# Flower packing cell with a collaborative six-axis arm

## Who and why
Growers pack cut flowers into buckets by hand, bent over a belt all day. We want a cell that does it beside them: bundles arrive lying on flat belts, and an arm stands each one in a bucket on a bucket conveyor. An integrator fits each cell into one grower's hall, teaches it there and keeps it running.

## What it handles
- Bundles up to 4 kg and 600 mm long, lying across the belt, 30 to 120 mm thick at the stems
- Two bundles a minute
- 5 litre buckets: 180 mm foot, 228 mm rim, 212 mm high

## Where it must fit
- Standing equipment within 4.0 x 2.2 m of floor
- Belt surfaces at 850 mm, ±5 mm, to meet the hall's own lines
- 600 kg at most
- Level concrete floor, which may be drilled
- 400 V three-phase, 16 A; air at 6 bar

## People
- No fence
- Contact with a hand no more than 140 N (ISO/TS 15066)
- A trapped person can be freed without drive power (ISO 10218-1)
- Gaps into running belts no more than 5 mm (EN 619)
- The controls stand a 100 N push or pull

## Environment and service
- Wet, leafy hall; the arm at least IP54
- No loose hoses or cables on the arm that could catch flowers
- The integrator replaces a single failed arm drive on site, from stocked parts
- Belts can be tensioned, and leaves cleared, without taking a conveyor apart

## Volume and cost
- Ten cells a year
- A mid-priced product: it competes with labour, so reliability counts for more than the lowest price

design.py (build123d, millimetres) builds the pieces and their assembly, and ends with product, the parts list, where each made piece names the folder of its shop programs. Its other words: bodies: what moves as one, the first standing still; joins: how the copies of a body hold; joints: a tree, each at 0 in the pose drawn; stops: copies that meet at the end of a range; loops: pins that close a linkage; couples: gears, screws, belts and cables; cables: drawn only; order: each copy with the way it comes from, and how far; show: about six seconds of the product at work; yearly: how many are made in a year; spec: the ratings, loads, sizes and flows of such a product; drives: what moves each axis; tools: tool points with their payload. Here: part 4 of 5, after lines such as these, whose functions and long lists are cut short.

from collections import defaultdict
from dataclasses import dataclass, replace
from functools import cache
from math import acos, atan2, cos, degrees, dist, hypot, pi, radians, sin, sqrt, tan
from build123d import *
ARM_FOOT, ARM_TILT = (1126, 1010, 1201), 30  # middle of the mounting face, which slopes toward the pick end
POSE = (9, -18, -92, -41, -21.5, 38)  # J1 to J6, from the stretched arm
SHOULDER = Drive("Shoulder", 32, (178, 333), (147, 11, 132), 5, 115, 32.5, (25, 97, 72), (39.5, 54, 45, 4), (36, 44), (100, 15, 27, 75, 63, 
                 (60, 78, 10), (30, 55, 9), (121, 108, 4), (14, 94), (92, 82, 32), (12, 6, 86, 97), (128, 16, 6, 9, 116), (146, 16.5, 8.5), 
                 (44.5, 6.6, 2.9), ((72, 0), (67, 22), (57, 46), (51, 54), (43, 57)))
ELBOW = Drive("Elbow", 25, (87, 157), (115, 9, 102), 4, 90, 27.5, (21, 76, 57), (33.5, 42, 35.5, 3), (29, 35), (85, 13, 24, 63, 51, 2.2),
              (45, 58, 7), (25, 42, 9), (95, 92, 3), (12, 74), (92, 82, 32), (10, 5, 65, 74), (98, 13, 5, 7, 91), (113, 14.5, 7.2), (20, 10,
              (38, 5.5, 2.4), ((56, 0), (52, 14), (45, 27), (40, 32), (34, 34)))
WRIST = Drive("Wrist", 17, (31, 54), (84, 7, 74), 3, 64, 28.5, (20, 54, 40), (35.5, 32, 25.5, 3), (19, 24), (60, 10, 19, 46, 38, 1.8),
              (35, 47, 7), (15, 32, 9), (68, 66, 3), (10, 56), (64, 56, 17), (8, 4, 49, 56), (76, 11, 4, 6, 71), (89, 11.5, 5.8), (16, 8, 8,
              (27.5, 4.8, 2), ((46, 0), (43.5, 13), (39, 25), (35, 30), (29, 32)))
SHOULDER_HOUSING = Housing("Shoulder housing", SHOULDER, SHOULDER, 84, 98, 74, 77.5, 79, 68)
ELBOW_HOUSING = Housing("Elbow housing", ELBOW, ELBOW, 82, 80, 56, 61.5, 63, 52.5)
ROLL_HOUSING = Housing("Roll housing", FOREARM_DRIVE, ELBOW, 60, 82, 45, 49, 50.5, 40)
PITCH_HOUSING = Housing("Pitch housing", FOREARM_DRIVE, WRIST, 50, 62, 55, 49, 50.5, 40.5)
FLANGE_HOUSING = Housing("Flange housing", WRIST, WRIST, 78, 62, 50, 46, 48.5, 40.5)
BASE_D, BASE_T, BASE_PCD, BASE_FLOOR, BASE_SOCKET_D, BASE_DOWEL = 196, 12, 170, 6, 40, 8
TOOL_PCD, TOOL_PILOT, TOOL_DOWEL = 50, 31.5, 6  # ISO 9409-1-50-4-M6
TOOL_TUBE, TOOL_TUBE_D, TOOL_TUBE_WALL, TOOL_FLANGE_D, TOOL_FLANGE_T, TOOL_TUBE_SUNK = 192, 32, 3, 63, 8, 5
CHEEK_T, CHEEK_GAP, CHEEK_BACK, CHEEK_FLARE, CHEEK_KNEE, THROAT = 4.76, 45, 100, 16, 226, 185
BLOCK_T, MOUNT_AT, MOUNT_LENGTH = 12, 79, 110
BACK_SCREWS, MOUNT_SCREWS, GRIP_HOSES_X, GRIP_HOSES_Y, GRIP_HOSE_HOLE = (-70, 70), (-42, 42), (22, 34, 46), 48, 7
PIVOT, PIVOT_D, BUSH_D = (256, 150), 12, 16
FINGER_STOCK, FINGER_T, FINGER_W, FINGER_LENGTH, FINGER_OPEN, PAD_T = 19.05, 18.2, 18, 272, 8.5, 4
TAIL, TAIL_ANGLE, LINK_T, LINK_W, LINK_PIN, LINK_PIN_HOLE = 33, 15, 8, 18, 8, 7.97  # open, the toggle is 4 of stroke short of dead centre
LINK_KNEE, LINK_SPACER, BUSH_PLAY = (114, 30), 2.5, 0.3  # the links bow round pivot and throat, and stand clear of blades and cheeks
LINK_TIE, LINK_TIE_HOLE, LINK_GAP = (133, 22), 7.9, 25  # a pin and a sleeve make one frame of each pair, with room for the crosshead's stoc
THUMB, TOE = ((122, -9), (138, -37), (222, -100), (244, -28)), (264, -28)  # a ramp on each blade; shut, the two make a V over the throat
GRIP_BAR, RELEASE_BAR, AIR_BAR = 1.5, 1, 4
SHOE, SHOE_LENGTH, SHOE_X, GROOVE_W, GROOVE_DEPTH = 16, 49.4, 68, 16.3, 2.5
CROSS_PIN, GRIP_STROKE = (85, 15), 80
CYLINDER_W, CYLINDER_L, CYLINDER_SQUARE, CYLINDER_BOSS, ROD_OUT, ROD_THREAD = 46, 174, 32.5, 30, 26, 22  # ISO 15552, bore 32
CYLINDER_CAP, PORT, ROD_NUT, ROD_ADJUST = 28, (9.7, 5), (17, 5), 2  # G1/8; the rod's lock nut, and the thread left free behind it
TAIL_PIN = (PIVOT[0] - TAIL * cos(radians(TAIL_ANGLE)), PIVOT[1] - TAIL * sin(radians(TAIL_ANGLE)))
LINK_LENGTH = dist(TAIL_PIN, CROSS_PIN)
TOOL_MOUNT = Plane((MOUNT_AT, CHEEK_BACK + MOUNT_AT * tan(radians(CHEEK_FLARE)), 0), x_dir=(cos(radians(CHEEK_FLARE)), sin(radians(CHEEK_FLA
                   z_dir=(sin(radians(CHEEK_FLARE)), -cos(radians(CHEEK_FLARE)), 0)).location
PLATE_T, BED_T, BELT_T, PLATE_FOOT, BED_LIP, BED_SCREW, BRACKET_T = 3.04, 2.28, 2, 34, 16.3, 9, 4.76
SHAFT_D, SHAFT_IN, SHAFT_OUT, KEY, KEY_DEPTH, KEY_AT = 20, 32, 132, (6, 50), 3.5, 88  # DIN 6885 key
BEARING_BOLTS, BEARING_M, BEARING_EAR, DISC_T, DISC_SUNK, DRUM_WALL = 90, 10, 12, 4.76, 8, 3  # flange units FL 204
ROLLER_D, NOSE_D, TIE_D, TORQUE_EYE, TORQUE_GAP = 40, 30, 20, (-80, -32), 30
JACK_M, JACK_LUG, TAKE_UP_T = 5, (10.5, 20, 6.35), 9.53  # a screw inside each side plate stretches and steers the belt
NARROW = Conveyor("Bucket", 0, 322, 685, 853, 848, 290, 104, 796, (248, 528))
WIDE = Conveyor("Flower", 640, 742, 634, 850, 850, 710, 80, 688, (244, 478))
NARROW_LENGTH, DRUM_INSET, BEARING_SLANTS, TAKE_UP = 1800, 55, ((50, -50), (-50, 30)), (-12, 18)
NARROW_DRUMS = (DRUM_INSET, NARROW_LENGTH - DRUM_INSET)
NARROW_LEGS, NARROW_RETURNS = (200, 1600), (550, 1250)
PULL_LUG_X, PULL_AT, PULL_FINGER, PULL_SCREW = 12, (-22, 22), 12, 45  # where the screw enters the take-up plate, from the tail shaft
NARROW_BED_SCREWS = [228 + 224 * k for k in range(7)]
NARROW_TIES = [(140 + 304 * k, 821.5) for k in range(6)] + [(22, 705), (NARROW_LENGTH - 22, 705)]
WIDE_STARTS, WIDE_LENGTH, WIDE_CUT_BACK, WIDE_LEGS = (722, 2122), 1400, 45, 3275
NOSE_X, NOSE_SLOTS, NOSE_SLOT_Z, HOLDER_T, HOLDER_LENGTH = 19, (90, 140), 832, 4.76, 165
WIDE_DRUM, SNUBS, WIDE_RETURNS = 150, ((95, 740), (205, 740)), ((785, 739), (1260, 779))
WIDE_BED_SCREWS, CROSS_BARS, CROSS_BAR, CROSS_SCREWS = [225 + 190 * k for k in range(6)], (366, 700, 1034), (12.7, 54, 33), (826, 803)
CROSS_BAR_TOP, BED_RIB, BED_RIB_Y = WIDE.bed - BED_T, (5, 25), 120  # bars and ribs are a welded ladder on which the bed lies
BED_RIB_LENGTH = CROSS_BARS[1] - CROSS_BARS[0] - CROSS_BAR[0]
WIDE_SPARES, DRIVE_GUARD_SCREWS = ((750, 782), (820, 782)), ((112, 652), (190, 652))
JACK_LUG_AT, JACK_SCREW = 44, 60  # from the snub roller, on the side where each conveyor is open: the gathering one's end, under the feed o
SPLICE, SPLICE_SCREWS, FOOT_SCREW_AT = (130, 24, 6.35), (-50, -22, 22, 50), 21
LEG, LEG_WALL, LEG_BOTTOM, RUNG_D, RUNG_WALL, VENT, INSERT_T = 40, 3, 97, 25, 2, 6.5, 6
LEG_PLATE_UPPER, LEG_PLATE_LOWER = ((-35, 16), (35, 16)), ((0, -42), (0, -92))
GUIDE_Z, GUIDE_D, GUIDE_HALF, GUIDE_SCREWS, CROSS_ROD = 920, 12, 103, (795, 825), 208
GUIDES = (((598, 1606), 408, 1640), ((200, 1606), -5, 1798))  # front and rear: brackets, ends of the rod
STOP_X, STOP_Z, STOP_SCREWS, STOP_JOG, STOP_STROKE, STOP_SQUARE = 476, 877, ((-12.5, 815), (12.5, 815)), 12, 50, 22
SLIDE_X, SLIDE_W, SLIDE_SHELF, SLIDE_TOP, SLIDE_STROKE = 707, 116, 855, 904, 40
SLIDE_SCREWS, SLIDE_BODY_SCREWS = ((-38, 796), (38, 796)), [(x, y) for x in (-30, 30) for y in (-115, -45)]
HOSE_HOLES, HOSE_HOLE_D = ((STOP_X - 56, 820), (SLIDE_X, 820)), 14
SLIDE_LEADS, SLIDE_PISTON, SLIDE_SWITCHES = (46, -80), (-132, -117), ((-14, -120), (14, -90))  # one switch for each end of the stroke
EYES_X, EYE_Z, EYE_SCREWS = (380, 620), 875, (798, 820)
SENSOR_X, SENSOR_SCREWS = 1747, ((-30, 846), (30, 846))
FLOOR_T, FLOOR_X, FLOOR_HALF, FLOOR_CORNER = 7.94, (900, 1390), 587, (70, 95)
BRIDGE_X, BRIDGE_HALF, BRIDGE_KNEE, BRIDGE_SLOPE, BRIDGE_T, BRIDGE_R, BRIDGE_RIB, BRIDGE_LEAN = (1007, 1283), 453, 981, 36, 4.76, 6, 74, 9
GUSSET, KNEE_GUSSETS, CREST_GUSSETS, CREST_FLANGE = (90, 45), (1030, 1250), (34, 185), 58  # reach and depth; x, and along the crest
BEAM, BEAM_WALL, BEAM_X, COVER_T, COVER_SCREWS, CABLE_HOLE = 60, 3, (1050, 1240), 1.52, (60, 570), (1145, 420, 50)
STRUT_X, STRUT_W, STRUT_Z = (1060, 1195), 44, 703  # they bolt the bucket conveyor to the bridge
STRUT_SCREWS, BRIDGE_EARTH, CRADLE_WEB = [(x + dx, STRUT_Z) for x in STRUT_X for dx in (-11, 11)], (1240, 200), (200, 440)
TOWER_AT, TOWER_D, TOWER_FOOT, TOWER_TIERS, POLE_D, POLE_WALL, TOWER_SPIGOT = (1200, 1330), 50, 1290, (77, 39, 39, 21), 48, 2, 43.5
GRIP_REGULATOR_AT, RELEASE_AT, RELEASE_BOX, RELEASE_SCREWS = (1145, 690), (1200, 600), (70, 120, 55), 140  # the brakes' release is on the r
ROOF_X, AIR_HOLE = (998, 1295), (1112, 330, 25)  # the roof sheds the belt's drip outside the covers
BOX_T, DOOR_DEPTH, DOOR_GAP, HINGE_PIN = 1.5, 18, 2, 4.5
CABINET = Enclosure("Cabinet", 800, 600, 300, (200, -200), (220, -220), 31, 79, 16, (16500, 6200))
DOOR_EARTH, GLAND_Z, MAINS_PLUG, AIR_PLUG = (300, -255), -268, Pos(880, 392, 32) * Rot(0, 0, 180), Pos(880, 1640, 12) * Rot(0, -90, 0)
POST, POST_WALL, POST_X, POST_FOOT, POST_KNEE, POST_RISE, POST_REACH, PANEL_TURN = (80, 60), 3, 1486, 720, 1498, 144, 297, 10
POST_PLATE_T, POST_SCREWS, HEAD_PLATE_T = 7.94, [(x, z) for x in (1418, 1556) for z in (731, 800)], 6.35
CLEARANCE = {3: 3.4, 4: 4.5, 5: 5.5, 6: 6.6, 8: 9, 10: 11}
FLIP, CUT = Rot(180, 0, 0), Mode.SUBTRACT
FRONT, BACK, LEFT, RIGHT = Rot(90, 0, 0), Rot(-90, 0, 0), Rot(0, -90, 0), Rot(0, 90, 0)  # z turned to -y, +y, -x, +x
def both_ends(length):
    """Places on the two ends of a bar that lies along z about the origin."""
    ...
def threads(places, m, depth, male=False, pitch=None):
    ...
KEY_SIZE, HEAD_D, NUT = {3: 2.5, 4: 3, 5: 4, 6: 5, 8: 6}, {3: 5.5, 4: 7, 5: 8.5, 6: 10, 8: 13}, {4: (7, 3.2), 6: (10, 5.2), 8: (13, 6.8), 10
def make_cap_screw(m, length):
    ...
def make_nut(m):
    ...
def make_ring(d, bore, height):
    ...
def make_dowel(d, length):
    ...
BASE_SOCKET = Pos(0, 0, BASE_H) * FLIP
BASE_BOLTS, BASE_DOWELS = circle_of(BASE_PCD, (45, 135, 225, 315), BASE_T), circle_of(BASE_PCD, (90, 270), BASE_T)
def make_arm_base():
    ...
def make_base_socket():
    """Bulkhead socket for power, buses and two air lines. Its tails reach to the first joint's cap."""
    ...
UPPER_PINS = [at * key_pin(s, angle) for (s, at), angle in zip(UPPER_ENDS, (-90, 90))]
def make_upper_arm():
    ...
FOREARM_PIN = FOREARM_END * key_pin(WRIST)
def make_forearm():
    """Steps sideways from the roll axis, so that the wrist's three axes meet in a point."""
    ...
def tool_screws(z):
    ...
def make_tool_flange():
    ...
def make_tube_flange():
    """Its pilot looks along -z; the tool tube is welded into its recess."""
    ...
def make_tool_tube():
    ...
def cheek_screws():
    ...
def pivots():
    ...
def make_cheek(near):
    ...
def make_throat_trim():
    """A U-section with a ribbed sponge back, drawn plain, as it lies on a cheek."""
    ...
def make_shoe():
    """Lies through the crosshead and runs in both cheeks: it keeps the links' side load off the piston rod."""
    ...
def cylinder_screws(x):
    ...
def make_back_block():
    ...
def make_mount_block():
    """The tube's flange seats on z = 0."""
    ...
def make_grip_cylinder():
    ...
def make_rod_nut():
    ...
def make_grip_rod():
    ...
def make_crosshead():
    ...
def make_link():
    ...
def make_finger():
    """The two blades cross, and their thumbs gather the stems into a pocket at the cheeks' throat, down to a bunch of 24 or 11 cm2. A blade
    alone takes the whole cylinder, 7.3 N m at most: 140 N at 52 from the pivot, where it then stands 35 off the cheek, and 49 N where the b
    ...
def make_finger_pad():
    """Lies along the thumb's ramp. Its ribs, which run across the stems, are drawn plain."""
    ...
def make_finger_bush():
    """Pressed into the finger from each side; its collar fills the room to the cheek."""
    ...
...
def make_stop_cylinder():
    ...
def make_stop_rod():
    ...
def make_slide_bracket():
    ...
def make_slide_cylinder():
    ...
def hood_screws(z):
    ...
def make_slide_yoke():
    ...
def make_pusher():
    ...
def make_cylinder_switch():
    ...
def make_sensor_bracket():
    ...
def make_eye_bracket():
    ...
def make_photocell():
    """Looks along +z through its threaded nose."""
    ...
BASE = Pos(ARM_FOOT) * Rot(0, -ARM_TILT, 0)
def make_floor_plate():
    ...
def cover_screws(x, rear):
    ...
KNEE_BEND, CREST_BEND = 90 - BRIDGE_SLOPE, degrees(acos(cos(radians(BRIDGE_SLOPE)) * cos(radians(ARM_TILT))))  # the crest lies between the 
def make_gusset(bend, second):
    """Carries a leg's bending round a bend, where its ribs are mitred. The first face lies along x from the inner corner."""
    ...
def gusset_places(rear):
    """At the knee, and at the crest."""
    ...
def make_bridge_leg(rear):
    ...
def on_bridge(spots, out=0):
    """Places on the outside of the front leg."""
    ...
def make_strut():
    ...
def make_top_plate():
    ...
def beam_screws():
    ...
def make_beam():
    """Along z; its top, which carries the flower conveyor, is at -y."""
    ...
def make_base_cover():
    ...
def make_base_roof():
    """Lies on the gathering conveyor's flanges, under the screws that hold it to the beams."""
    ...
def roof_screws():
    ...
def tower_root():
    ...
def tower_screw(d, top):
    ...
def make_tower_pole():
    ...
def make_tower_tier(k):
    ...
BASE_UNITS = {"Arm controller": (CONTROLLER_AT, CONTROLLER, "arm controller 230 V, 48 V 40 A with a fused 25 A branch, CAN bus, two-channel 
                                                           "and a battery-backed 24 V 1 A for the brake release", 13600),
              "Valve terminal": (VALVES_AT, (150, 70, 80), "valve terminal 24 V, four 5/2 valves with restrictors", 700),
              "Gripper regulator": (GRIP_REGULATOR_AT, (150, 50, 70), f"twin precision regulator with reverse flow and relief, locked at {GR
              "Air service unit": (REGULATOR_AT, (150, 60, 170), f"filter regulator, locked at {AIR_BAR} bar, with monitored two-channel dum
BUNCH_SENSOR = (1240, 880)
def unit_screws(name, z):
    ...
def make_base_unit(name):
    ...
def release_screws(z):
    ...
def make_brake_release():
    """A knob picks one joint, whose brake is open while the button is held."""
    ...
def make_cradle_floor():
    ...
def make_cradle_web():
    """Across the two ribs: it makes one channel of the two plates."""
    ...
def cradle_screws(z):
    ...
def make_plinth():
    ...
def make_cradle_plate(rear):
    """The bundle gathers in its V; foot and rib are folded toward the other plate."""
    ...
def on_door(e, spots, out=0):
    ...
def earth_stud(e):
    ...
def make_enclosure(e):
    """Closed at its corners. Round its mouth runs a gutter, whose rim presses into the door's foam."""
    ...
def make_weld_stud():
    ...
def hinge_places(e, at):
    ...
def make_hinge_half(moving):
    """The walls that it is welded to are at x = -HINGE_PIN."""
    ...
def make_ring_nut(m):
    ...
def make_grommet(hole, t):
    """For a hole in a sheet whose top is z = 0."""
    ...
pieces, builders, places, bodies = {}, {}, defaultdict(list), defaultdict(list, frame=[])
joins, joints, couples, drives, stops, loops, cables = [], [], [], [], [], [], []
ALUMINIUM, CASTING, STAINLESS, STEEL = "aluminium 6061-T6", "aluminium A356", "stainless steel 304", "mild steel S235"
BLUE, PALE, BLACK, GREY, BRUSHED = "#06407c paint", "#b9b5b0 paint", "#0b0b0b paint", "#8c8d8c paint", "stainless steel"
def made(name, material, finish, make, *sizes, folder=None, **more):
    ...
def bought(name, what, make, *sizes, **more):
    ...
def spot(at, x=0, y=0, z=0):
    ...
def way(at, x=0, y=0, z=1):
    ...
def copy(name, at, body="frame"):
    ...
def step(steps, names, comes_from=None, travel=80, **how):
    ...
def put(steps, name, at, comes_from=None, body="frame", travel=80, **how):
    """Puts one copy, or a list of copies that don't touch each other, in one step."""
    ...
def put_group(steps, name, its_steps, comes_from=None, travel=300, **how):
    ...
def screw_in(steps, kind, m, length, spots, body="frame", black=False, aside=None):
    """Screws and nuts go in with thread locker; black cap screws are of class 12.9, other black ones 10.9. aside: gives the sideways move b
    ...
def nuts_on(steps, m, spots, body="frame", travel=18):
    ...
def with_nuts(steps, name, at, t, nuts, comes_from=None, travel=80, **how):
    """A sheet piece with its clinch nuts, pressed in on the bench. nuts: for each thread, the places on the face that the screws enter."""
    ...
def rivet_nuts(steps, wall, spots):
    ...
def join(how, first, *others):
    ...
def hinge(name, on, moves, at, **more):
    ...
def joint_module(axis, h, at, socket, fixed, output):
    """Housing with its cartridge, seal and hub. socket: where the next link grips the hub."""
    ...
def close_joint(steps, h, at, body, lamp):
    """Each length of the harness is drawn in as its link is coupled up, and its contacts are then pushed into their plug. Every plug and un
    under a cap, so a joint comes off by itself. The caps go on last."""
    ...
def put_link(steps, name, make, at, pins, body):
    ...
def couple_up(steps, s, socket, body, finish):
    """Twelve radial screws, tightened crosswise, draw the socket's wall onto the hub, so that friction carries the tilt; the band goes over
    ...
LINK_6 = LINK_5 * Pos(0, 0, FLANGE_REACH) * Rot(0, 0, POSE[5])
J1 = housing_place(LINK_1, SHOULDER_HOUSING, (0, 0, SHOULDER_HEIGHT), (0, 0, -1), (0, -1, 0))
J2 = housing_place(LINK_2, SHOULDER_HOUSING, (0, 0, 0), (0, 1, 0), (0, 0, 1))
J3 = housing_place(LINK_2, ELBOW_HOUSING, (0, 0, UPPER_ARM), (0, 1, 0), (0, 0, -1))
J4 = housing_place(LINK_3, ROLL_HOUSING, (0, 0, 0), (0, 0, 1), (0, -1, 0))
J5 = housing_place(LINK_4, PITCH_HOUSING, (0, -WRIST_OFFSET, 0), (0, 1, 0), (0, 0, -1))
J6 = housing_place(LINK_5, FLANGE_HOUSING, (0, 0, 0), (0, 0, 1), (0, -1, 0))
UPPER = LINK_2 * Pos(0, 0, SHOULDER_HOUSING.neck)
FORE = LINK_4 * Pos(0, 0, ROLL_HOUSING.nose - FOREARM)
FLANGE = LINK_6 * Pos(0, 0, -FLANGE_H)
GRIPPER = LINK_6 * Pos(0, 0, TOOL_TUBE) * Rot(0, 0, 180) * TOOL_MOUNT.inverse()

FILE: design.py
# Each joint: the place of its housing, the housing, its body; the socket that grips its hub, and that socket's body
MODULES = [(J1, SHOULDER_HOUSING, "shoulder", BASE * BASE_SOCKET, "frame"), (J2, SHOULDER_HOUSING, "upper arm", J1 * SHOULDER_HOUSING.socket, "shoulder"),
           (J3, ELBOW_HOUSING, "upper arm", J4 * ROLL_HOUSING.socket, "elbow"), (J4, ROLL_HOUSING, "elbow", FORE, "forearm"),
           (J5, PITCH_HOUSING, "forearm", J6 * FLANGE_HOUSING.socket, "wrist"), (J6, FLANGE_HOUSING, "wrist", FLANGE, "hand")]


def build_arm(order):
    steps = []
    put(steps, made("Arm base", ALUMINIUM, PALE, make_arm_base), BASE)
    bought("Base socket", "bulkhead socket for 48 V 40 A and 25 A, 24 V, two buses and two air lines, keyed, with moulded tails", make_base_socket, material="brass and plastic", finish="nickel", grams=90,
           threads=threads([Pos(0, 0, BASE_FLOOR)], BASE_SOCKET_D, BASE_FLOOR + 26, True, 1.5))
    put(steps, "Base socket", BASE, way(BASE), travel=130)
    ring_nut(steps, BASE_SOCKET_D, 1.5, [BASE * Pos(0, 0, BOX_T)], travel=40)
    bought("Base dowel", f"ISO2338 {BASE_DOWEL}x20", make_ring, BASE_DOWEL, 0, 20, finish=BRUSHED)
    join("press", "Top plate-1", *put(order, "Base dowel", [BASE * at * Pos(0, 0, -BASE_T - 12) for at in BASE_DOWELS], way(BASE), travel=25))
    put_group(order, "arm base", steps, way(BASE), 60)
    screw_in(order, "Cap", 8, 25, [BASE * p for p in BASE_BOLTS])
    for axis, on, moves, at, limit in (("J1", "frame", "shoulder", J1 * FLIP, 360), ("J2", "shoulder", "upper arm", J2 * FLIP, 360), ("J3", "upper arm", "elbow", J3, 160),
                                       ("J4", "elbow", "forearm", J4, 360), ("J5", "forearm", "wrist", J5, 360), ("J6", "wrist", "hand", J6, 360)):
        turned = POSE[int(axis[1]) - 1] * (-1 if axis == "J2" else 1)
        hinge(axis, on, moves, at, range=[-limit - turned, limit - turned])

    def add_joint(k, comes_from):
        at, h, fixed, socket, output = MODULES[k - 1]
        put_group(order, f"J{k}", joint_module(f"J{k}", h, at, socket, fixed, output), comes_from, 100)

    add_joint(1, way(BASE))
    couple_up(order, SHOULDER, BASE * BASE_SOCKET, "frame", PALE)
    add_joint(2, way(J2, z=-1))
    couple_up(order, SHOULDER, J1 * SHOULDER_HOUSING.socket, "shoulder", PALE)
    put_link(order, "Upper arm", make_upper_arm, UPPER, UPPER_PINS, "upper arm")
    couple_up(order, SHOULDER, J2 * SHOULDER_HOUSING.socket, "upper arm", BLUE)
    add_joint(3, way(UPPER))
    couple_up(order, ELBOW, J3 * ELBOW_HOUSING.socket, "upper arm", BLUE)
    add_joint(4, way(J3))
    couple_up(order, ELBOW, J4 * ROLL_HOUSING.socket, "elbow", PALE)
    put_link(order, "Forearm", make_forearm, FORE, [FOREARM_PIN], "forearm")
    couple_up(order, WRIST, FORE, "forearm", PALE)
    add_joint(5, way(FORE))
    couple_up(order, WRIST, J5 * PITCH_HOUSING.socket, "forearm", PALE)
    add_joint(6, way(J5))
    couple_up(order, WRIST, J6 * FLANGE_HOUSING.socket, "wrist", PALE)
    put(order, made("Tool flange", ALUMINIUM, "aluminium", make_tool_flange), FLANGE, way(FLANGE), "hand")
    couple_up(order, WRIST, FLANGE, "hand", PALE)
    for k, (at, h, body, _, _) in enumerate(MODULES):
        close_joint(order, h, at, body, lamp=k == 0)


def finger_swing(stroke):
    """Degrees by which the toggle links close each finger."""
    reach = (PIVOT[0] - CROSS_PIN[0] - stroke, PIVOT[1] - CROSS_PIN[1])
    return TAIL_ANGLE - degrees(atan2(reach[1], reach[0]) - acos((TAIL ** 2 + hypot(*reach) ** 2 - LINK_LENGTH ** 2) / (2 * TAIL * hypot(*reach)))) if stroke else 0


def air_force(bar, bore, rod=0):
    return round(bar / 10 * pi * (bore ** 2 - rod ** 2) / 4)


def put_cheek(steps, name, near, at, comes_from):
    parts = []
    cheek = put(parts, made(name, "aluminium 5052-H32", BLACK, make_cheek, near), at, body="hand")
    bought("Throat trim", "self-adhesive edge trim with ribbed sponge back, for sheet of 5", make_throat_trim, material="rubber EPDM", finish="black rubber", grams=5)
    join("glue", cheek, put(parts, "Throat trim", at, way(at, 1, 0, 0), "hand", 30))
    put_group(steps, name.lower(), parts, comes_from, 20)


def link_pin(steps, eye, at, body):
    """Pressed through a piece, with a spacer on each end."""
    join("press", eye, put(steps, bought("Link pin", f"ISO2338 {LINK_PIN}x40", make_ring, LINK_PIN, 0, 40, finish=BRUSHED), at * Pos(0, 0, -20), way(at), body))
    bought("Link spacer", f"spacer sleeve 16 x 8.2 x {LINK_SPACER}", make_ring, 16, 8.2, LINK_SPACER, material="acetal (POM)", finish="black plastic", grams=0.6)
    for side in (at, at * FLIP):
        put(steps, "Link spacer", side * Pos(0, 0, FINGER_STOCK / 2), way(side), body, 20)


def build_gripper(order):
    steps, tube, parts, g, across, forward = [], [], [], GRIPPER, way(GRIPPER), way(GRIPPER, 1, 0, 0)
    cylinder = f"ISO 15552 air cylinder 32 x {GRIP_STROKE}, low friction, magnetic piston with two switches, {air_force(GRIP_BAR, 32)} N at {GRIP_BAR} bar"
    put(steps, made("Back block", ALUMINIUM, BLACK, make_back_block), g, body="hand")
    barrel, rod = step(steps, [
        copy(bought("Grip cylinder", cylinder, make_grip_cylinder, material="aluminium", finish="aluminium", grams=560, threads=threads(cylinder_screws(0), 6, 16)), g, "hand"),
        copy(bought("Grip piston rod", cylinder, make_grip_rod, material="stainless steel", finish="chrome", grams=170,
                    threads=threads([Pos(ROD_OUT + ROD_THREAD, 0, 0) * RIGHT], 10, ROD_THREAD, True, 1.25)), g, "crosshead")], way(g, -1, 0, 0))
    screw_in(steps, "Cap", 6, 25, [g * p for p in cylinder_screws(BLOCK_T)], "hand")
    put(steps, bought("Rod nut", "thin hexagon nut M10 x 1.25", make_rod_nut, material="stainless steel", finish=BRUSHED, grams=7,
                      threads=threads([Pos(0, 0, ROD_NUT[1])], 10, ROD_NUT[1], pitch=1.25)), g * Pos(ROD_OUT + ROD_ADJUST, 0, 0) * RIGHT, forward, "crosshead", 30)
    slant, lift = degrees(atan2(TAIL_PIN[1] - CROSS_PIN[1], TAIL_PIN[0] - CROSS_PIN[0])), (LINK_GAP + LINK_T) / 2
    halves = [(name, half, half * Pos(CROSS_PIN) * Rot(0, 0, slant), up) for name, half, up in (("upper", g, 1), ("lower", g * FLIP, -1))]
    head = put(parts, made("Crosshead", ALUMINIUM, BLACK, make_crosshead), g, body="crosshead")
    for _, _, link, _ in halves:
        link_pin(parts, head, link, "crosshead")
    put_group(steps, "crosshead", parts, forward, 40)  # the rod is turned in it until the open tips stand right, and the nut locks it
    bought("Link sleeve", f"spacer sleeve 12 x 8.2 x {LINK_GAP}", make_ring, 12, 8.2, LINK_GAP, material="acetal (POM)", finish="black plastic", grams=2)
    ties = {}
    for name, _, link, up in halves:
        frame, body, tie = [], name + " link", link * Pos(LINK_TIE)
        far = put(frame, made("Link", "acetal (POM)", "black plastic", make_link), link * Pos(0, 0, -up * lift), body=body)
        ties[name] = put(frame, "Link pin", tie * Pos(0, 0, -20), across, body)
        join("press", far, ties[name])
        put(frame, "Link sleeve", tie * Pos(0, 0, -LINK_GAP / 2), across, body)
        put_group(steps, body, frame, way(g, z=-1), 50)
    put_cheek(steps, "Far cheek", 0, g * Pos(0, 0, -CHEEK_GAP / 2 - CHEEK_T), way(g, z=-1))
    grommets(steps, GRIP_HOSE_HOLE, CHEEK_T, [g * Pos(x, GRIP_HOSES_Y, -CHEEK_GAP / 2 - CHEEK_T) * FLIP for x in GRIP_HOSES_X], "hand")
    put(steps, made("Shoe", "acetal (POM)", "black plastic", make_shoe), g * Pos(SHOE_X, 0, 0), across, "crosshead", 60)
    mount = put(steps, made("Mount block", ALUMINIUM, BLACK, make_mount_block), g * TOOL_MOUNT, across, "hand")
    put(steps, made("Pivot pin", "stainless steel 303", BRUSHED, make_pivot_pin), [g * Pos(x, y, -CHEEK_GAP / 2) for x, y in pivots()], across, "hand")
    for name, half, link, up in halves:
        finger, at, body, ramp = [], half * Pos(PIVOT) * Rot(0, 0, FINGER_OPEN), name + " finger", Vector(THUMB[2]) - Vector(THUMB[1])
        blade, pad = put(finger, made("Finger", ALUMINIUM, BLACK, make_finger), at, body=body), at * Pos(THUMB[1]) * Rot(0, 0, degrees(atan2(ramp.Y, ramp.X))) * FRONT
        for side in (at, at * FLIP):
            join("press", blade, put(finger, made("Finger bush", "acetal (POM)", "black plastic", make_finger_bush), side * Pos(0, 0, FINGER_T / 2), way(side), body, 20))
        join("glue", blade, put(finger, bought("Finger pad", "self-adhesive sponge strip 8 x 4, ribbed lengthwise, cut to 93", make_finger_pad, material="foam", finish="black foam", grams=0.5), pad, way(pad), body, 20))
        link_pin(finger, blade, half * Pos(TAIL_PIN), body)
        put_group(steps, body, finger, across)
        join("press", put(steps, "Link", link * Pos(0, 0, up * lift), across, name + " link"), ties[name])
        hinge(body, "hand", body, at * FLIP, range=[0, round(finger_swing(GRIP_STROKE) + 1)])
        hinge(name + " link", "crosshead", name + " link", link)
        loops.append({"between": [name + " link", body], "at": spot(half, *TAIL_PIN), "axis": across})
    put_cheek(steps, "Near cheek", 1, g * Pos(0, 0, CHEEK_GAP / 2), across)
    for side in (Location(), FLIP):
        screw_in(steps, "Button", 5, 12, [g * Pos(x, y, 0) * side * Pos(0, 0, CHEEK_GAP / 2 + CHEEK_T) for x, y in cheek_screws()], "hand", black=True)
        screw_in(steps, "Button", 6, 12, [g * Pos(x, y, 0) * side * Pos(0, 0, CHEEK_GAP / 2 + CHEEK_T) for x, y in pivots()], "hand")
    top, bottom, down = LINK_6, g * TOOL_MOUNT * FLIP, way(LINK_6)
    away_from = lambda end: lambda at: (at.position - (end * Pos(0, 0, TOOL_FLANGE_T)).position) * 8
    shank = put(tube, made("Tool tube", ALUMINIUM, "aluminium", make_tool_tube), top * Pos(0, 0, TOOL_FLANGE_T - TOOL_TUBE_SUNK), body="hand")
    for end in (top, bottom):  # welded in a jig that holds both dowel holes
        join("weld", shank, put(tube, made("Tube flange", ALUMINIUM, "aluminium", make_tube_flange), end, way(end, z=-1), "hand", 20))
    bought("Flange dowel", f"ISO2338 {TOOL_DOWEL}x16", make_dowel, TOOL_DOWEL, 16, finish=BRUSHED)
    join("press", put(steps, "Flange dowel", bottom * Pos(TOOL_PCD / 2, 0, -10), way(bottom), "hand", 20), mount)
    put_group(steps, "tool tube", tube, way(bottom), 20)
    screw_in(steps, "Cap", 6, 20, [bottom * p for p in tool_screws(TOOL_FLANGE_T)], "hand", aside=away_from(bottom))
    join("press", put(order, "Flange dowel", top * Pos(TOOL_PCD / 2, 0, -10), down, "hand", 20), "Tool flange-1")
    put_group(order, "gripper", steps, down, 15)
    screw_in(order, "Cap", 6, 20, [top * p for p in tool_screws(TOOL_FLANGE_T)], "hand", aside=away_from(top))
    joints.append({"name": "grip", "type": "slide", "on": "hand", "moves": "crosshead", "at": spot(g), "axis": forward, "range": [0, GRIP_STROKE]})
    stops.extend({"joint": "grip", "at": end, "between": [rod, barrel]} for end in (0, GRIP_STROKE))
    drives.append({"joint": "grip", "by": [barrel, rod], "rated": air_force(RELEASE_BAR, 32, 12), "peak": air_force(GRIP_BAR, 32), "speed": 160})


WORLD, X, Y, Z = Location(), (1, 0, 0), (0, 1, 0), (0, 0, 1)
TO_FRONT, TO_LEFT, BELOW, HALF_TURN = (0, -1, 0), (-1, 0, 0), (0, 0, -1), Rot(0, 0, 180)
BELT_BLUE, SIDES = "#1420dc plastic", ("front", "rear")


def bridge_leg(steps, rear, comes_from, travel):
    parts = []
    leg = put(parts, made(f"Bridge {SIDES[rear]} leg", STEEL, BLACK, make_bridge_leg, rear), WORLD)
    names = made("Knee gusset", STEEL, BLACK, make_gusset, KNEE_BEND, GUSSET[0]), made("Crest gusset", STEEL, BLACK, make_gusset, CREST_BEND, CREST_FLANGE - 3)
    for name, spots, slant, free in zip(names, gusset_places(rear), (0.5, 0), (100, 160)):
        join("weld", leg, *put(parts, name, spots, way(spots[0], slant, 1, 0), travel=free))
    put_group(steps, leg, parts, comes_from, travel)
    return leg


RELEASE_PLACE = Pos(RELEASE_AT[0], ARM_FOOT[1] + BRIDGE_HALF, RELEASE_AT[1]) * Rot(0, 0, 180) * FRONT


def build_bridge(order):
    steps = []
    floor = put(steps, made("Floor plate", STEEL, BLACK, make_floor_plate), WORLD)
    legs = [bridge_leg(steps, 0, Z, 80)]
    beams = put(steps, made("Beam", STEEL, BLACK, make_beam), [Pos(x, ARM_FOOT[1], WIDE.bottom - BEAM / 2) * BACK for x in BEAM_X], Y, travel=100)
    legs.append(bridge_leg(steps, 1, Y, 200))
    for tie in (floor, *beams):
        join("weld", tie, *legs)  # MIG, in a jig
    join("weld", put(steps, made("Top plate", STEEL, BLACK, make_top_plate), BASE, way(BASE)), *legs)
    pole = put(steps, made("Tower pole", STEEL, BLACK, make_tower_pole), Pos(*TOWER_AT, tower_root()), Z)
    join("weld", pole, legs[1])
    earth_stud_on(steps, legs[0], *on_bridge([BRIDGE_EARTH]), "frame")
    put_group(order, "bridge", steps)
    rivet_nuts(order, legs[0], on_bridge(STRUT_SCREWS))
    for beam, at in zip(beams, places["Beam"]):
        rivet_nuts(order, beam, [at * p for p in beam_screws()])
    grommets(order, CABLE_HOLE[2], BRIDGE_T, on_bridge([CABLE_HOLE[:2]]))
    grommets(order, AIR_HOLE[2], BRIDGE_T, [Pos(AIR_HOLE[0], ARM_FOOT[1] + BRIDGE_HALF, AIR_HOLE[1]) * BACK])
    tiers = [copy(bought(f"Tower {name}", "signal tower 50, 24 V 3 W, red and green", make_tower_tier, k, material="PC", finish=finish, grams=45,
                         threads=threads([tower_screw(TOWER_SPIGOT, 0)] * (k == 0), 5, 12)), Pos(*TOWER_AT, TOWER_FOOT + sum(TOWER_TIERS[:k])))
             for k, (name, finish) in enumerate((("base", "black plastic"), ("green lamp", "#0a8a14 plastic"), ("red lamp", "#b80c0c plastic"), ("cap", "black plastic")))]
    step(order, tiers, Z)
    screw_in(order, "Button", 5, 12, [Pos(*TOWER_AT) * tower_screw(POLE_D, TOWER_FOOT)], black=True)
    for name, (at, _, what, grams) in BASE_UNITS.items():
        put(order, bought(name, what, make_base_unit, name, material="steel and plastic", finish="dark grey paint", grams=grams), Pos(*at, FLOOR_T), X, travel=400)
        screw_in(order, "Cap", 6, 10, unit_screws(name, 3))
    put(order, bought("Brake release", "brake release station 24 V, with joint selector and hold-to-run button", make_brake_release, material="PC", finish="#b8ac14 plastic", grams=280),
        RELEASE_PLACE, Y)
    screw_in(order, "Button", 5, 8, [RELEASE_PLACE * p for p in release_screws(3)])
    photocell(order, Pos(BUNCH_SENSOR[0], ARM_FOOT[1] - BRIDGE_HALF, BUNCH_SENSOR[1]) * BACK, BRIDGE_T)


def photocell(steps, at, wall):
    put(steps, bought("Photocell", "photocell 24 V, diffuse, M8 nose", make_photocell, material="plastic", finish="black plastic", grams=20,
                      threads=threads([Pos(0, 0, 13)], 8, 13, male=True)), at, way(at, z=-1), travel=20)
    nuts_on(steps, 8, [at * Pos(0, 0, wall)], travel=100)


def tie_to_bridge(order):
    put(order, made("Strut", STAINLESS, BRUSHED, make_strut), [Pos(x, 0, 0) for x in STRUT_X], path=[[-40, 0, 0], [0, 0, 400]])
    screw_in(order, "Button", 6, 10, [NARROW.side(1, x, z, PLATE_T) for x, z in STRUT_SCREWS])
    screw_in(order, "Button", 6, 16, on_bridge(STRUT_SCREWS, PLATE_T))


def close_base(order):
    made("Base cover", "steel DC01", GREY, make_base_cover)
    for x, turned, out in ((BRIDGE_X[0], -90, TO_LEFT), (BRIDGE_X[1], 90, X)):
        put(order, "Base cover", Pos(x, ARM_FOOT[1], 0) * Rot(0, 0, turned) * FRONT, out, travel=20)
        screw_in(order, "Button", 5, 8, [at * Pos(0, 0, COVER_T) for rear in (0, 1) for at in cover_screws(x, rear)])


def build_cradle(order):
    steps = []
    floor = put(steps, made("Cradle floor plate", STAINLESS, BRUSHED, make_cradle_floor), WORLD)
    join("weld", floor, with_nuts(steps, made("Plinth", STAINLESS, BRUSHED, make_plinth), WORLD, PLATE_T, {6: cradle_screws(0)}, Z))  # TIG
    plates = [put(steps, made(f"Cradle {SIDES[rear]} plate", STAINLESS, BRUSHED, make_cradle_plate, rear), WORLD, Z) for rear in (0, 1)]
    screw_in(steps, "Button", 6, 10, cradle_screws(PLATE_T))
    join("weld", put(steps, made("Cradle web", STAINLESS, BRUSHED, make_cradle_web), WORLD, X), *plates)
    put_group(order, "cradle", steps, TO_LEFT, 600)


def drum(steps, c, name, x, driven):
    """Tube, two discs and the shaft, TIG welded, then lagged. It comes in from the rear. Gives the shaft and the lagging."""
    parts, at = [], c.across(x, c.drum_z)
    shaft = put(parts, made(f"{c.name} {'drive' if driven else 'tail'} shaft", STAINLESS, BRUSHED, make_drum_shaft, c, driven), at, body=name)
    made(f"{c.name} drum disc", STAINLESS, BRUSHED, make_drum_disc, c)
    discs = [put(parts, f"{c.name} drum disc", end * Pos(0, 0, c.face / 2 - DISC_SUNK - DISC_T), way(end), name, 200) for end in (at, at * FLIP)]
    tube = put(parts, made(f"{c.name} drum tube", STAINLESS, BRUSHED, make_drum_tube, c), at, Y, name, c.width + 200)
    for end in discs:
        join("weld", end, shaft, tube)
    lagging = put(parts, bought(f"{c.name} drum lagging", f"crowned lagging sleeve {c.drum_d} x {c.tube_d} x {c.face}, grooved for wet belts", make_lagging, c, material="rubber NBR",
                                finish="black rubber", grams=round(c.drum_d * c.face / 95)), at, Y, name, c.width + 200)
    join("glue", tube, lagging)
    put_group(steps, name, parts, Y, 100)
    hinge(name, "frame", name, at)
    return shaft, lagging


def roller(steps, c, name, x, z, d=ROLLER_D):
    kind, at = "nose roller" if d == NOSE_D else "roller", c.across(x, z)
    what = f"conveyor roller {d} x {c.face}, stainless, {'crowned, on needle' if d == NOSE_D else 'on ball'} bearings"
    axle = (make_nose_axle,) if d == NOSE_D else (make_roller_axle, c)
    tapped = {} if d == NOSE_D else {"threads": threads(both_ends(c.inside), 6, 14)}
    _, shell = step(steps, [copy(bought(f"{c.name} {kind} axle", what, *axle, material="stainless steel", finish=BRUSHED, grams=round(c.inside * 0.89), **tapped), at),
                            copy(bought(f"{c.name} {kind}", what, make_roller, c, d, material="stainless steel", finish=BRUSHED, grams=round(c.face * (4.5 if d == NOSE_D else 1.52))), at, name)], Y)
    hinge(name, "frame", name, at)
    return shell


def side_with_lug(steps, name, make, sizes, nuts, lug, at):
    """A side plate with its clinch nuts, and the lug of its jack screw TIG welded inside."""
    side = with_nuts(steps, made(name, STAINLESS, BRUSHED, make, *sizes), WORLD, PLATE_T, nuts)
    join("weld", side, put(steps, made(lug, STAINLESS, BRUSHED, make_lug, lug == "Jack lug"), at, way(at, 1, 0, 0), travel=20))


def jack_screws(steps, length, spots, from_below=False):
    name = bought(f"Jack screw {length}", f"socket cap screw M{JACK_M} x {length}, threaded to the head", make_cap_screw, JACK_M, length, material="stainless steel", finish=BRUSHED,
                  grams=round(length / 6), threads=threads([Location()], JACK_M, length, male=True))
    for at in spots:
        put(steps, name, at, path=[[v * (length + 4) for v in way(at)], *([[v * 60 for v in way(at, 1, 0, 0)], [0, 0, -400]] if from_below else [])])


def flange_bearing(steps, at, body, capped):
    what = f"two-bolt flange bearing, polymer housing, stainless insert, shaft {SHAFT_D}, bolts {BEARING_BOLTS} apart"
    housing, _ = step(steps, [copy(bought("Bearing housing", what, make_bearing_housing, material="PBT and stainless steel", finish=BELT_BLUE, grams=180), at),
                              copy(bought("Bearing insert", what, make_bearing_insert, material="stainless steel", finish=BRUSHED, grams=80, threads=threads([GRUB_SCREW], 5, 5)), at, body)], way(at), 150)
    screw_in(steps, "Set", 5, 5, [at * GRUB_SCREW], body)
    put(steps, bought(f"Washer M{BEARING_M}", f"ISO7089 M{BEARING_M}", make_ring, 20, 10.5, 2, finish=BRUSHED), bearing_bolts(at, BEARING_EAR), way(at), travel=30)
    screw_in(steps, "Hexagon", BEARING_M, 25, bearing_bolts(at, BEARING_EAR + 2))
    if capped:
        join("snap", housing, put(steps, bought("Bearing cap", what, make_bearing_cap, material="PP", finish=BELT_BLUE, grams=12), at, way(at), travel=30))


def gearmotor(steps, c, x, body, shaft):
    what = "geared motor 0.18 kW, 230/400 V 0.6 A, right angle, 30 to 1, 46 rpm, 28 N m, hollow shaft 20, with torque arm"
    at, axis = Pos(x, c.front + c.width, c.drum_z), c.across(x, c.drum_z) * Pos(0, 0, c.width / 2 + KEY_AT)
    put(steps, bought("Shaft sleeve", "spacer sleeve 28 x 20.2 x 10", make_ring, 28, SHAFT_D + 0.2, 10, material="stainless steel", finish=BRUSHED, grams=23), axis * Pos(0, 0, -58), Y, body, 110)
    join("press", shaft, put(steps, bought("Key", f"parallel key DIN 6885 A {KEY[0]} x {KEY[0]} x {KEY[1]}", make_key, material="C45", finish="steel", grams=14),
                             axis * Pos(SHAFT_D / 2 - KEY_DEPTH, 0, 0) * RIGHT, X, body, 15))
    eye = torque_eye(c, x)
    put(steps, made("Torque spacer", "stainless steel 303", BRUSHED, make_torque_spacer), eye, Y)
    case, hub = step(steps, [copy(bought("Gearmotor", what, make_gearmotor, material="aluminium, steel and copper", finish="#465055 paint", grams=6600), at),
                             copy(bought("Gearmotor hollow shaft", what, make_hollow_shaft, material="steel", finish="steel", grams=480), axis, body)], Y, 130)
    screw_in(steps, "Cap", 6, 50, [eye * Pos(0, 0, KEY_AT - 47)])
    put(steps, bought("End washer", "large washer 8.4 x 30 x 3", make_ring, 30, 8.4, 3, material="stainless steel", finish=BRUSHED, grams=15), axis * Pos(0, 0, 48), Y, body, 20)
    screw_in(steps, "Cap", 8, 20, [axis * Pos(0, 0, 51)], body)  # with thread locker; the key carries the torque
    drives.append({"joint": body, "by": [case, hub], "rated": 28, "peak": 42, "speed": 276})


def leg_frame(steps, c, x):
    parts = []
    made(f"{c.name} leg", STAINLESS, BRUSHED, make_leg, c)
    spots = [Pos(x, c.front + LEG / 2, 0), Pos(x, c.front + c.width - LEG / 2, 0) * HALF_TURN]
    legs = [put(parts, f"{c.name} leg", spots[0])]
    rungs = put(parts, made(f"{c.name} rung", STAINLESS, BRUSHED, make_rung, c), [c.across(x, z) for z in c.rungs], Y)
    legs.append(put(parts, f"{c.name} leg", spots[1], Y))
    for rung in rungs:
        join("weld", rung, *legs)  # TIG
    bought("Tube plug", f"tube end plug {LEG} x {LEG}", make_tube_plug, False, material="PE", finish="black plastic", grams=10)
    bought("Foot insert", f"threaded tube insert {LEG} x {LEG}, M16", make_tube_plug, True, material="PA6 and brass", finish="black plastic", grams=70, threads=threads([Pos(0, 0, INSERT_T)], 16, 36))
    bought("Foot", "levelling foot M16 x 150, base 80, 900 kg", make_foot, material="stainless steel and PA6", finish="#222222 plastic", grams=290, threads=threads([Pos(0, 0, 150)], 16, 112, male=True))
    for leg, at in zip(legs, spots):  # the plugs' barbed ribs are drawn plain
        rivet_nuts(parts, leg, [at * p for p in leg_screws(c)])
        join("press", leg, put(parts, "Tube plug", at * Pos(0, 0, c.leg_top), Z, travel=20), put(parts, "Foot insert", at * Pos(0, 0, LEG_BOTTOM) * FLIP, BELOW, travel=40))
    nuts_on(parts, 16, [at * Pos(0, 0, LEG_BOTTOM - INSERT_T) * FLIP for at in spots])
    put(parts, "Foot", [Pos(at.position) for at in spots], BELOW)
    for rear in (0, 1):
        at = c.side(rear, x, c.bottom) * Rot(0, 0, 180 * rear)
        put(parts, made("Leg plate", STAINLESS, BRUSHED, make_leg_plate), at, way(at), travel=20)
        screw_in(parts, "Button", 6, 16, [at * Pos(dx, dz, PLATE_T) for dx, dz in LEG_PLATE_LOWER])
    put_group(steps, f"legs at {x}", parts, BELOW, 60)
    screw_in(steps, "Button", 6, 10, [at for rear in (0, 1) for at in leg_plate_screws(c, rear, x, PLATE_T)])


def both_sides(steps, c, m, length, spots):
    screw_in(steps, "Button", m, length, [c.side(rear, x, z) for rear in (0, 1) for x, z in spots])


def belt_on(steps, c, wheels, at):
    """Stretched by 0.2% and steered by the two jack screws, then clamped; a new belt is spliced in place."""
    return put(steps, bought(f"{c.name} belt", f"endless PVC conveyor belt {c.belt} x {BELT_T}, {5 if c is NARROW else 3} N/mm at 1%", make_belt, tuple(wheels), c.belt, material="PVC on polyester fabric", finish=BELT_BLUE,
                             grams=round(c.belt * (3720 if c is NARROW else 3050) * 0.0024)), at, in_place="threaded")


def bed_ladder(steps, name, at):
    parts = []
    bars = put(parts, made("Cross bar", STAINLESS, BRUSHED, make_cross_bar), [at * Pos(x, 0, 0) for x in CROSS_BARS])
    for k, x in enumerate([CROSS_BARS[0] - CROSS_BAR[0] / 2 - BED_RIB_LENGTH] + [x + CROSS_BAR[0] / 2 for x in CROSS_BARS]):
        for rib in put(parts, made("Bed rib", STAINLESS, BRUSHED, make_bed_rib), [at * Pos(x, side * BED_RIB_Y, 0) for side in (1, -1)], Z):
            join("weld", rib, *bars[max(k - 1, 0):k + 1])  # TIG, face down on the table
    put_group(steps, f"{name} ladder", parts, path=[[0, 0, -20], [0, 900, 0]])

def build_flower_conveyor(order, section):
    c, x0, steps, far, name = WIDE, WIDE_STARTS[section], [], [], ("gathering", "feed")[section]
    bearings, nose_z, r = [bearing_place(c, rear, x0 + WIDE_DRUM) for rear in (0, 1)], c.bed - NOSE_D / 2, ROLLER_D / 2
    (snub_x, snub_z), outward, bed, guard = SNUBS[section], 1 if section else -1, Pos(x0, c.middle, c.bed), Pos(x0, c.middle, 0)
    lugs = [c.within(rear, x0 + snub_x + outward * JACK_LUG_AT, snub_z) * Rot(90 - 90 * outward, 0, 0) for rear in (0, 1)]
    side_with_lug(steps, f"{name.title()} front plate", make_flower_side, (section, 0), flower_side_nuts(section, 0), "Jack lug", lugs[0])
    with_nuts(steps, made("Flower bed", STAINLESS, BRUSHED, make_flower_bed), bed, BED_T, bed_nuts(c, WIDE_BED_SCREWS, bed), Y)
    made("Nose holder", STAINLESS, BRUSHED, make_nose_holder)

    def holders(rear, **way_in):
        for end, inward in ((0, 1), (WIDE_LENGTH, -1)):
            at = Pos(x0 + end + inward * NOSE_X, c.middle + (rear - 0.5) * (c.inside - HOLDER_T), nose_z) * Rot(0, 0, 90 - 90 * inward) * FRONT
            with_nuts(steps, "Nose holder", at, HOLDER_T, {6: [c.side(rear, x0 + end + inward * x, NOSE_SLOT_Z, -PLATE_T) for x in NOSE_SLOTS]}, **way_in)

    holders(0, path=[[0, 0, -12], [0, 900, 0]])
    bed_ladder(steps, name, Pos(x0, c.middle, CROSS_BAR_TOP))
    with_nuts(steps, made(f"{name.title()} drive guard", STAINLESS, BRUSHED, make_drive_guard, section), guard, BED_T, drive_guard_nuts(section, guard), Y)
    shaft, lagging = drum(steps, c, f"{name} belt", x0 + WIDE_DRUM, True)
    noses = {f"{name} nose {k + 1}": (x, nose_z, NOSE_D) for k, x in enumerate((NOSE_X, WIDE_LENGTH - NOSE_X))}
    idlers = {f"{name} roller {k + 1}": at for k, at in enumerate(SNUBS + WIDE_RETURNS)}
    shells = {n: roller(steps, c, n, x0 + x, *rest) for n, (x, *rest) in (noses | idlers).items()}
    belt = belt_on(steps, c, [(NOSE_X, nose_z, NOSE_D / 2), (WIDE_LENGTH - NOSE_X, nose_z, NOSE_D / 2), (*WIDE_RETURNS[1], r), (*WIDE_RETURNS[0], r), (*SNUBS[1], -r), (WIDE_DRUM, c.drum_z, c.drum_d / 2), (*SNUBS[0], -r)],
                   Pos(x0, c.middle, 0))
    couples.extend({"follows": n, "drive": f"{name} belt", "between": [shell, lagging], "belt": belt, **({"crossed": True} if idlers.get(n) in SNUBS else {})} for n, shell in shells.items())
    holders(1, comes_from=Y, travel=20)
    side_with_lug(far, f"{name.title()} rear plate", make_flower_side, (section, 1), flower_side_nuts(section, 1), "Jack lug", lugs[1])
    put_group(steps, f"{name} rear side", far, Y, 150)
    jack_screws(steps, JACK_SCREW, [at * jack_axis(6 + JACK_SCREW - JACK_LUG_AT) for at in lugs], from_below=bool(section))  # they push on the snub roller's axle
    both_sides(steps, c, 6, 10, [(x0 + x, z) for x, z in DRIVE_GUARD_SCREWS])
    put(steps, made("Guard lid", STAINLESS, BRUSHED, make_guard_lid), guard, BELOW, travel=20)
    screw_in(steps, "Button", 6, 8, [guard * p for p in lid_screws(BED_T)])
    both_sides(steps, c, 5, 8, [(x0 + x, c.bed - BED_SCREW) for x in WIDE_BED_SCREWS])
    both_sides(steps, c, 6, 12, [(x0 + x, z) for x in CROSS_BARS for z in CROSS_SCREWS] + [(x0 + x, z) for x, z in idlers.values()])
    both_sides(steps, c, 6, 12, [(x0 + x, z) for x, z in nose_screws()])
    for rear in (0, 1):
        flange_bearing(steps, bearings[rear], f"{name} belt", not rear)
    gearmotor(steps, c, x0 + WIDE_DRUM, f"{name} belt", shaft)
    if section:
        leg_frame(steps, c, WIDE_LEGS)
        for rear, out in enumerate((TO_FRONT, Y)):
            put(steps, made(f"Feed {SIDES[rear]} rail", STAINLESS, BRUSHED, make_feed_rail, rear), WORLD, out)
        screw_in(steps, "Button", 6, 10, [at for rear in (0, 1) for at in feed_rail_screws(rear, PLATE_T)])
    else:
        put(steps, made("Guard lip", STAINLESS, BRUSHED, make_guard_lip), guard, TO_LEFT)
        screw_in(steps, "Button", 6, 8, [guard * p for p in lip_screws(BED_T)])
    put_group(order, f"{name} conveyor", steps, X if section else TO_LEFT, 300 if section else 1500)
    if section:
        seam = [foot_screw(c, rear, x0) for rear in (0, 1)]
        for at, inward in zip(seam, (1, -1)):
            put(order, made("Splice", STAINLESS, BRUSHED, make_splice), at, path=[[0, inward * 40, 0], [0, 0, -700]])
        screw_in(order, "Button", 6, 10, [at * Pos(x, 0, -PLATE_T) * FLIP for at in seam for x in SPLICE_SCREWS])
    else:
        put(order, made("Base roof", STAINLESS, BRUSHED, make_base_roof), WORLD, X, travel=1200)
        screw_in(order, "Cap", 6, 16, roof_screws())


def on_narrow(rear, x, out=0):
    return Pos(x, NARROW.width + out if rear else 0, 0) * Rot(0, 0, 180 * rear)


def air_slide(name, body, at, stroke, case, rod, newtons):
    joints.append({"name": name, "type": "slide", "on": "frame", "moves": body, "at": spot(at, z=STOP_Z), "axis": way(at, 0, 1, 0), "range": [0, stroke]})
    stops.extend({"joint": name, "at": end, "between": [rod, case]} for end in (0, stroke))
    drives.append({"joint": name, "by": [case, rod], "rated": round(newtons * 0.75), "peak": newtons, "speed": 160})


def grommets(steps, hole, t, spots, body="frame"):
    name = bought(f"Grommet {hole:g} x {t:.0f}", f"rubber grommet for a hole of {hole:g} in sheet of {t:.0f}", make_grommet, hole, t, material="rubber EPDM", finish="black rubber", grams=1)
    put(steps, name, spots, way(spots[0]), body, 12)


def bucket_fittings(steps):
    for rear, (brackets, start, end) in enumerate(GUIDES):
        rail, y = [], NARROW.middle + GUIDE_HALF * (1 if rear else -1)
        rod = put(rail, made(f"{SIDES[rear].title()} guide rod", STAINLESS, BRUSHED, make_rod, end - start), Pos(start, y, GUIDE_Z) * RIGHT)
        spots = [on_narrow(rear, x, POST_PLATE_T * (rear and x > POST_X)) for x in brackets]
        for at, x, side in zip(spots, brackets, (TO_LEFT, X)):
            put(steps, bought("Guide bracket", "guide rail bracket for 12 mm rod, polyamide", make_guide_bracket, material="PA6-GF30", finish="black plastic", grams=130,
                              threads=threads([Pos(0, -19, GUIDE_Z + 18)], 8, 12)), at, way(at, 0, -1, 0), travel=60)
            screw_in(steps, "Button", 6, 25 if rear and x > POST_X else 16, [at * Pos(0, -8, z) * FRONT for z in GUIDE_SCREWS])
            eye = Pos(x, y, GUIDE_Z) * Rot(0, 0, 180 * rear)
            clamp = put(rail, bought("Rail clamp", "guide rail clamp for two 12 mm rods", make_rail_clamp, material="PA6-GF30", finish="black plastic", grams=30), eye, side, travel=260)
            join("clamp", clamp, rod, put(rail, made("Cross rod", STAINLESS, BRUSHED, make_rod, CROSS_ROD), eye * Pos(0, -8, 0) * FRONT, way(eye, 0, -1, 0), travel=30))
        put_group(steps, f"{SIDES[rear]} guide", rail, None, path=[[0, -175 if rear else 175, 0], [0, 0, 300]] if not rear else [[0, -170, 0], [0, 0, 300]])
        put(steps, bought("Star knob", "star knob 46, M8 x 20 stud", make_star_knob, material="PA6 and stainless steel", finish="black plastic", grams=35,
                          threads=threads([Pos(0, 0, 20)], 8, 20, male=True)), [at * Pos(0, -19, GUIDE_Z + GUIDE_D / 2) for at in spots], Z, travel=20)
    parts, at, what = [], on_narrow(0, STOP_X), f"compact air cylinder 20 x {STOP_STROKE} with stop pin, {air_force(AIR_BAR, 20)} N at {AIR_BAR} bar"
    put(parts, made("Stop bracket", STAINLESS, BRUSHED, make_stop_bracket), at)
    case, rod = step(parts, [copy(bought("Stop cylinder", what, make_stop_cylinder, material="aluminium", finish="aluminium", grams=220, threads=threads(stop_cylinder_screws(-STOP_JOG - BRACKET_T), 5, 12)), at),
                             copy(bought("Stop pin", what, make_stop_rod, material="stainless steel", finish="dark grey steel", grams=110), at, "stop")], TO_FRONT)
    screw_in(parts, "Button", 5, 12, [at * p for p in stop_cylinder_screws(-STOP_JOG)])
    put_group(steps, "bucket stop", parts, TO_FRONT, 70)
    screw_in(steps, "Button", 6, 12, [at * Pos(x, -BRACKET_T, z) * FRONT for x, z in STOP_SCREWS])
    air_slide("bucket stop", "stop", at, STOP_STROKE, case, rod, air_force(AIR_BAR, 20))
    for rear in (0, 1):
        parts, at, body, what = [], on_narrow(rear, SLIDE_X), f"{SIDES[rear]} pusher", f"guided air cylinder 20 x {SLIDE_STROKE}, {air_force(AIR_BAR, 20)} N at {AIR_BAR} bar"
        put(parts, made("Slide bracket", STAINLESS, BRUSHED, make_slide_bracket), at)
        grommets(parts, CLEARANCE[5], BED_T, [at * Pos(side * SLIDE_LEADS[0], SLIDE_LEADS[1], SLIDE_SHELF) for side in (1, -1)])
        case, yoke = step(parts, [
            copy(bought("Slide cylinder", what, make_slide_cylinder, material="aluminium", finish="aluminium", grams=640, threads=threads([Pos(x, y, SLIDE_SHELF) * FLIP for x, y in SLIDE_BODY_SCREWS], 5, 10)), at),
            copy(bought("Slide yoke", what, make_slide_yoke, material="steel", finish="bright steel", grams=380, threads=threads(hood_screws(SLIDE_TOP - BED_T), 5, 10)), at, body)], Z)
        screw_in(parts, "Button", 5, 10, [at * Pos(x, y, SLIDE_SHELF - BED_T) * FLIP for x, y in SLIDE_BODY_SCREWS])
        join("glue", case, *put(parts, bought("Cylinder switch", "magnetic cylinder switch 24 V", make_cylinder_switch, material="plastic", finish="#0d6a8c plastic", grams=8),
                                [at * Pos(x, y, SLIDE_SHELF + 38) for x, y in SLIDE_SWITCHES], Z, travel=20))
        put(parts, made("Pusher", STAINLESS, BRUSHED, make_pusher), at, Z, body)
        screw_in(parts, "Button", 5, 10, [at * p for p in hood_screws(SLIDE_TOP)], body)
        put_group(steps, body, parts, way(at, 0, -1, 0), 60)
        screw_in(steps, "Button", 6, 10, [at * Pos(x, -BED_T, z) * FRONT for x, z in SLIDE_SCREWS])
        air_slide(body, body, at, SLIDE_STROKE, case, yoke, air_force(AIR_BAR, 20))


def build_bucket_conveyor(order):
    c, steps, far = NARROW, [], []
    lugs = [c.within(rear, PULL_LUG_X, c.drum_z + PULL_AT[1]) for rear in (0, 1)]
    take_ups = [c.across(DRUM_INSET, c.drum_z) * FLIP * Pos(0, 0, side * (c.inside - TAKE_UP_T) / 2) for side in (1, -1)]
    side_with_lug(steps, "Bucket front plate", make_bucket_side, (0,), bucket_side_nuts(0), "Pull lug", lugs[0])
    put(steps, made("Take-up plate", STAINLESS, BRUSHED, make_take_up_plate), take_ups[0], Y)
    bed = Pos(0, c.middle, c.bed)
    with_nuts(steps, made("Bucket bed", STAINLESS, BRUSHED, make_bucket_bed), bed, BED_T, bed_nuts(c, NARROW_BED_SCREWS, bed), Y)
    put(steps, made("Tie rod", STAINLESS, BRUSHED, make_tie_rod), [c.across(x, z) for x, z in NARROW_TIES], Y)
    names = ("tail drum", "bucket belt")
    (_, tail), (shaft, head) = [drum(steps, c, name, x, driven) for name, x, driven in zip(names, NARROW_DRUMS, (False, True))]
    for k, (x, z) in enumerate(narrow_returns()):
        guard = Pos(x, c.middle, c.bottom + PLATE_T)
        with_nuts(steps, made("Roller guard", STAINLESS, BRUSHED, make_roller_guard), guard, BED_T, roller_guard_nuts(guard), Y)
        roller(steps, c, f"return roller {k + 1}", x, z)
    belt = belt_on(steps, c, [(x, c.drum_z, c.drum_d / 2) for x in NARROW_DRUMS], Pos(0, c.middle, 0))
    couples.append({"follows": "tail drum", "drive": "bucket belt", "between": [tail, head], "belt": belt})
    put(steps, "Take-up plate", take_ups[1], Y)
    side_with_lug(far, "Bucket rear plate", make_bucket_side, (1,), bucket_side_nuts(1), "Pull lug", lugs[1])
    put_group(steps, "bucket rear side", far, Y, 150)
    jack_screws(steps, PULL_SCREW, [at * jack_axis(0) * FLIP for at in lugs])
    screw_in(steps, "Button", 6, 10, [foot_screw(c, rear, x) * Pos(0, 0, -PLATE_T) * FLIP for rear in (0, 1) for x in NARROW_RETURNS])
    both_sides(steps, c, 5, 8, [(x, c.bed - BED_SCREW) for x in NARROW_BED_SCREWS])
    both_sides(steps, c, 6, 12, NARROW_TIES + narrow_returns())
    put(steps, made("Trough cover", STAINLESS, BRUSHED, make_trough_cover), [Pos(x, 0, 0) for x in NARROW_RETURNS], TO_FRONT, travel=20)
    screw_in(steps, "Button", 6, 10, trough_screws(PLATE_T))
    for rear in (0, 1):
        for at, name in zip(narrow_bearings(rear), names):
            flange_bearing(steps, at, name, not (rear and name == "bucket belt"))
        grommets(steps, HOSE_HOLE_D, PLATE_T, [c.side(rear, x, z) for x, z in HOSE_HOLES])
    at = on_narrow(1, SENSOR_X)
    put(steps, made("Sensor bracket", STAINLESS, BRUSHED, make_sensor_bracket), at, Y, travel=60)
    screw_in(steps, "Button", 5, 10, [at * Pos(x, -BRACKET_T, z) * FRONT for x, z in SENSOR_SCREWS])
    photocell(steps, at * Pos(0, -40 - BRACKET_T, 906) * BACK, BRACKET_T)
    for at in (on_narrow(1, x) for x in EYES_X):
        put(steps, made("Eye bracket", STAINLESS, BRUSHED, make_eye_bracket), at, Y, travel=60)
        screw_in(steps, "Button", 5, 10, [at * Pos(0, -PLATE_T, z) * FRONT for z in EYE_SCREWS])
        photocell(steps, at * Pos(0, -PLATE_T, EYE_Z) * BACK, PLATE_T)
    gearmotor(steps, c, NARROW_DRUMS[1], "bucket belt", shaft)
    for x in NARROW_LEGS:
        leg_frame(steps, c, x)
    build_post(steps)
    bucket_fittings(steps)
    build_cabinet(steps)
    put_group(order, "bucket conveyor", steps, TO_FRONT, 700)


def ring_nut(steps, m, pitch, spots, body="frame", travel=30, **how):
    name = bought(f"Ring nut M{m}x{pitch}", f"locknut M{m} x {pitch}", make_ring_nut, m, material="PA6", finish="grey plastic", grams=2, threads=threads([Pos(0, 0, -BOX_T)], m, 5, pitch=pitch))
    put(steps, name, spots, None if how else way(spots[0], z=-1), body, travel, **how)


def earth_nut(steps, at, body):
    """The earth wire's lug lies under it."""
    put(steps, bought("Earth nut", "serrated lock nut M6", make_nut, 6, material="stainless steel", finish=BRUSHED, grams=2.5, threads=threads([Pos(0, 0, NUT[6][1])], 6, NUT[6][1])), at, way(at), body, 14)


def earth_bolt(steps, at, body):
    screw_in(steps, "Button", 6, 10, [at], body)
    earth_nut(steps, at * Pos(0, 0, -BOX_T) * FLIP, body)


def earth_stud_on(steps, sheet, at, body):
    bought("Earth stud", "spot-weld stud M6 x 12 on a plate", make_weld_stud, material="steel", finish="copper", grams=3, threads=threads([Pos(0, 0, 12)], 6, 11, male=True))
    join("weld", put(steps, "Earth stud", at, way(at), body, 25), sheet)
    earth_nut(steps, at * Pos(0, 0, 1), body)


def door_stud():
    return CABINET_PLACE * on_door(CABINET, [DOOR_EARTH], -BOX_T)[0] * FLIP


def weld_hinges(steps, e, at, sheet, body):
    moving = body != "frame"
    name = bought(f"Hinge {'door' if moving else 'box'} half", f"weld-on hinge 48, {'upper' if moving else 'lower'} half", make_hinge_half, moving, material="steel", finish=GREY, grams=12)
    join("weld", sheet, *put(steps, name, hinge_places(e, at), way(at, 1, 0, 0), body, 20))


def put_box(steps, e, at):
    box = put(steps, bought(f"{e.name} box", "box of a " + e.what, make_enclosure, e, material="steel DC01", finish=GREY, grams=e.grams[0]), at)
    weld_hinges(steps, e, at, box, "frame")
    earth_bolt(steps, at * earth_stud(e), "frame")
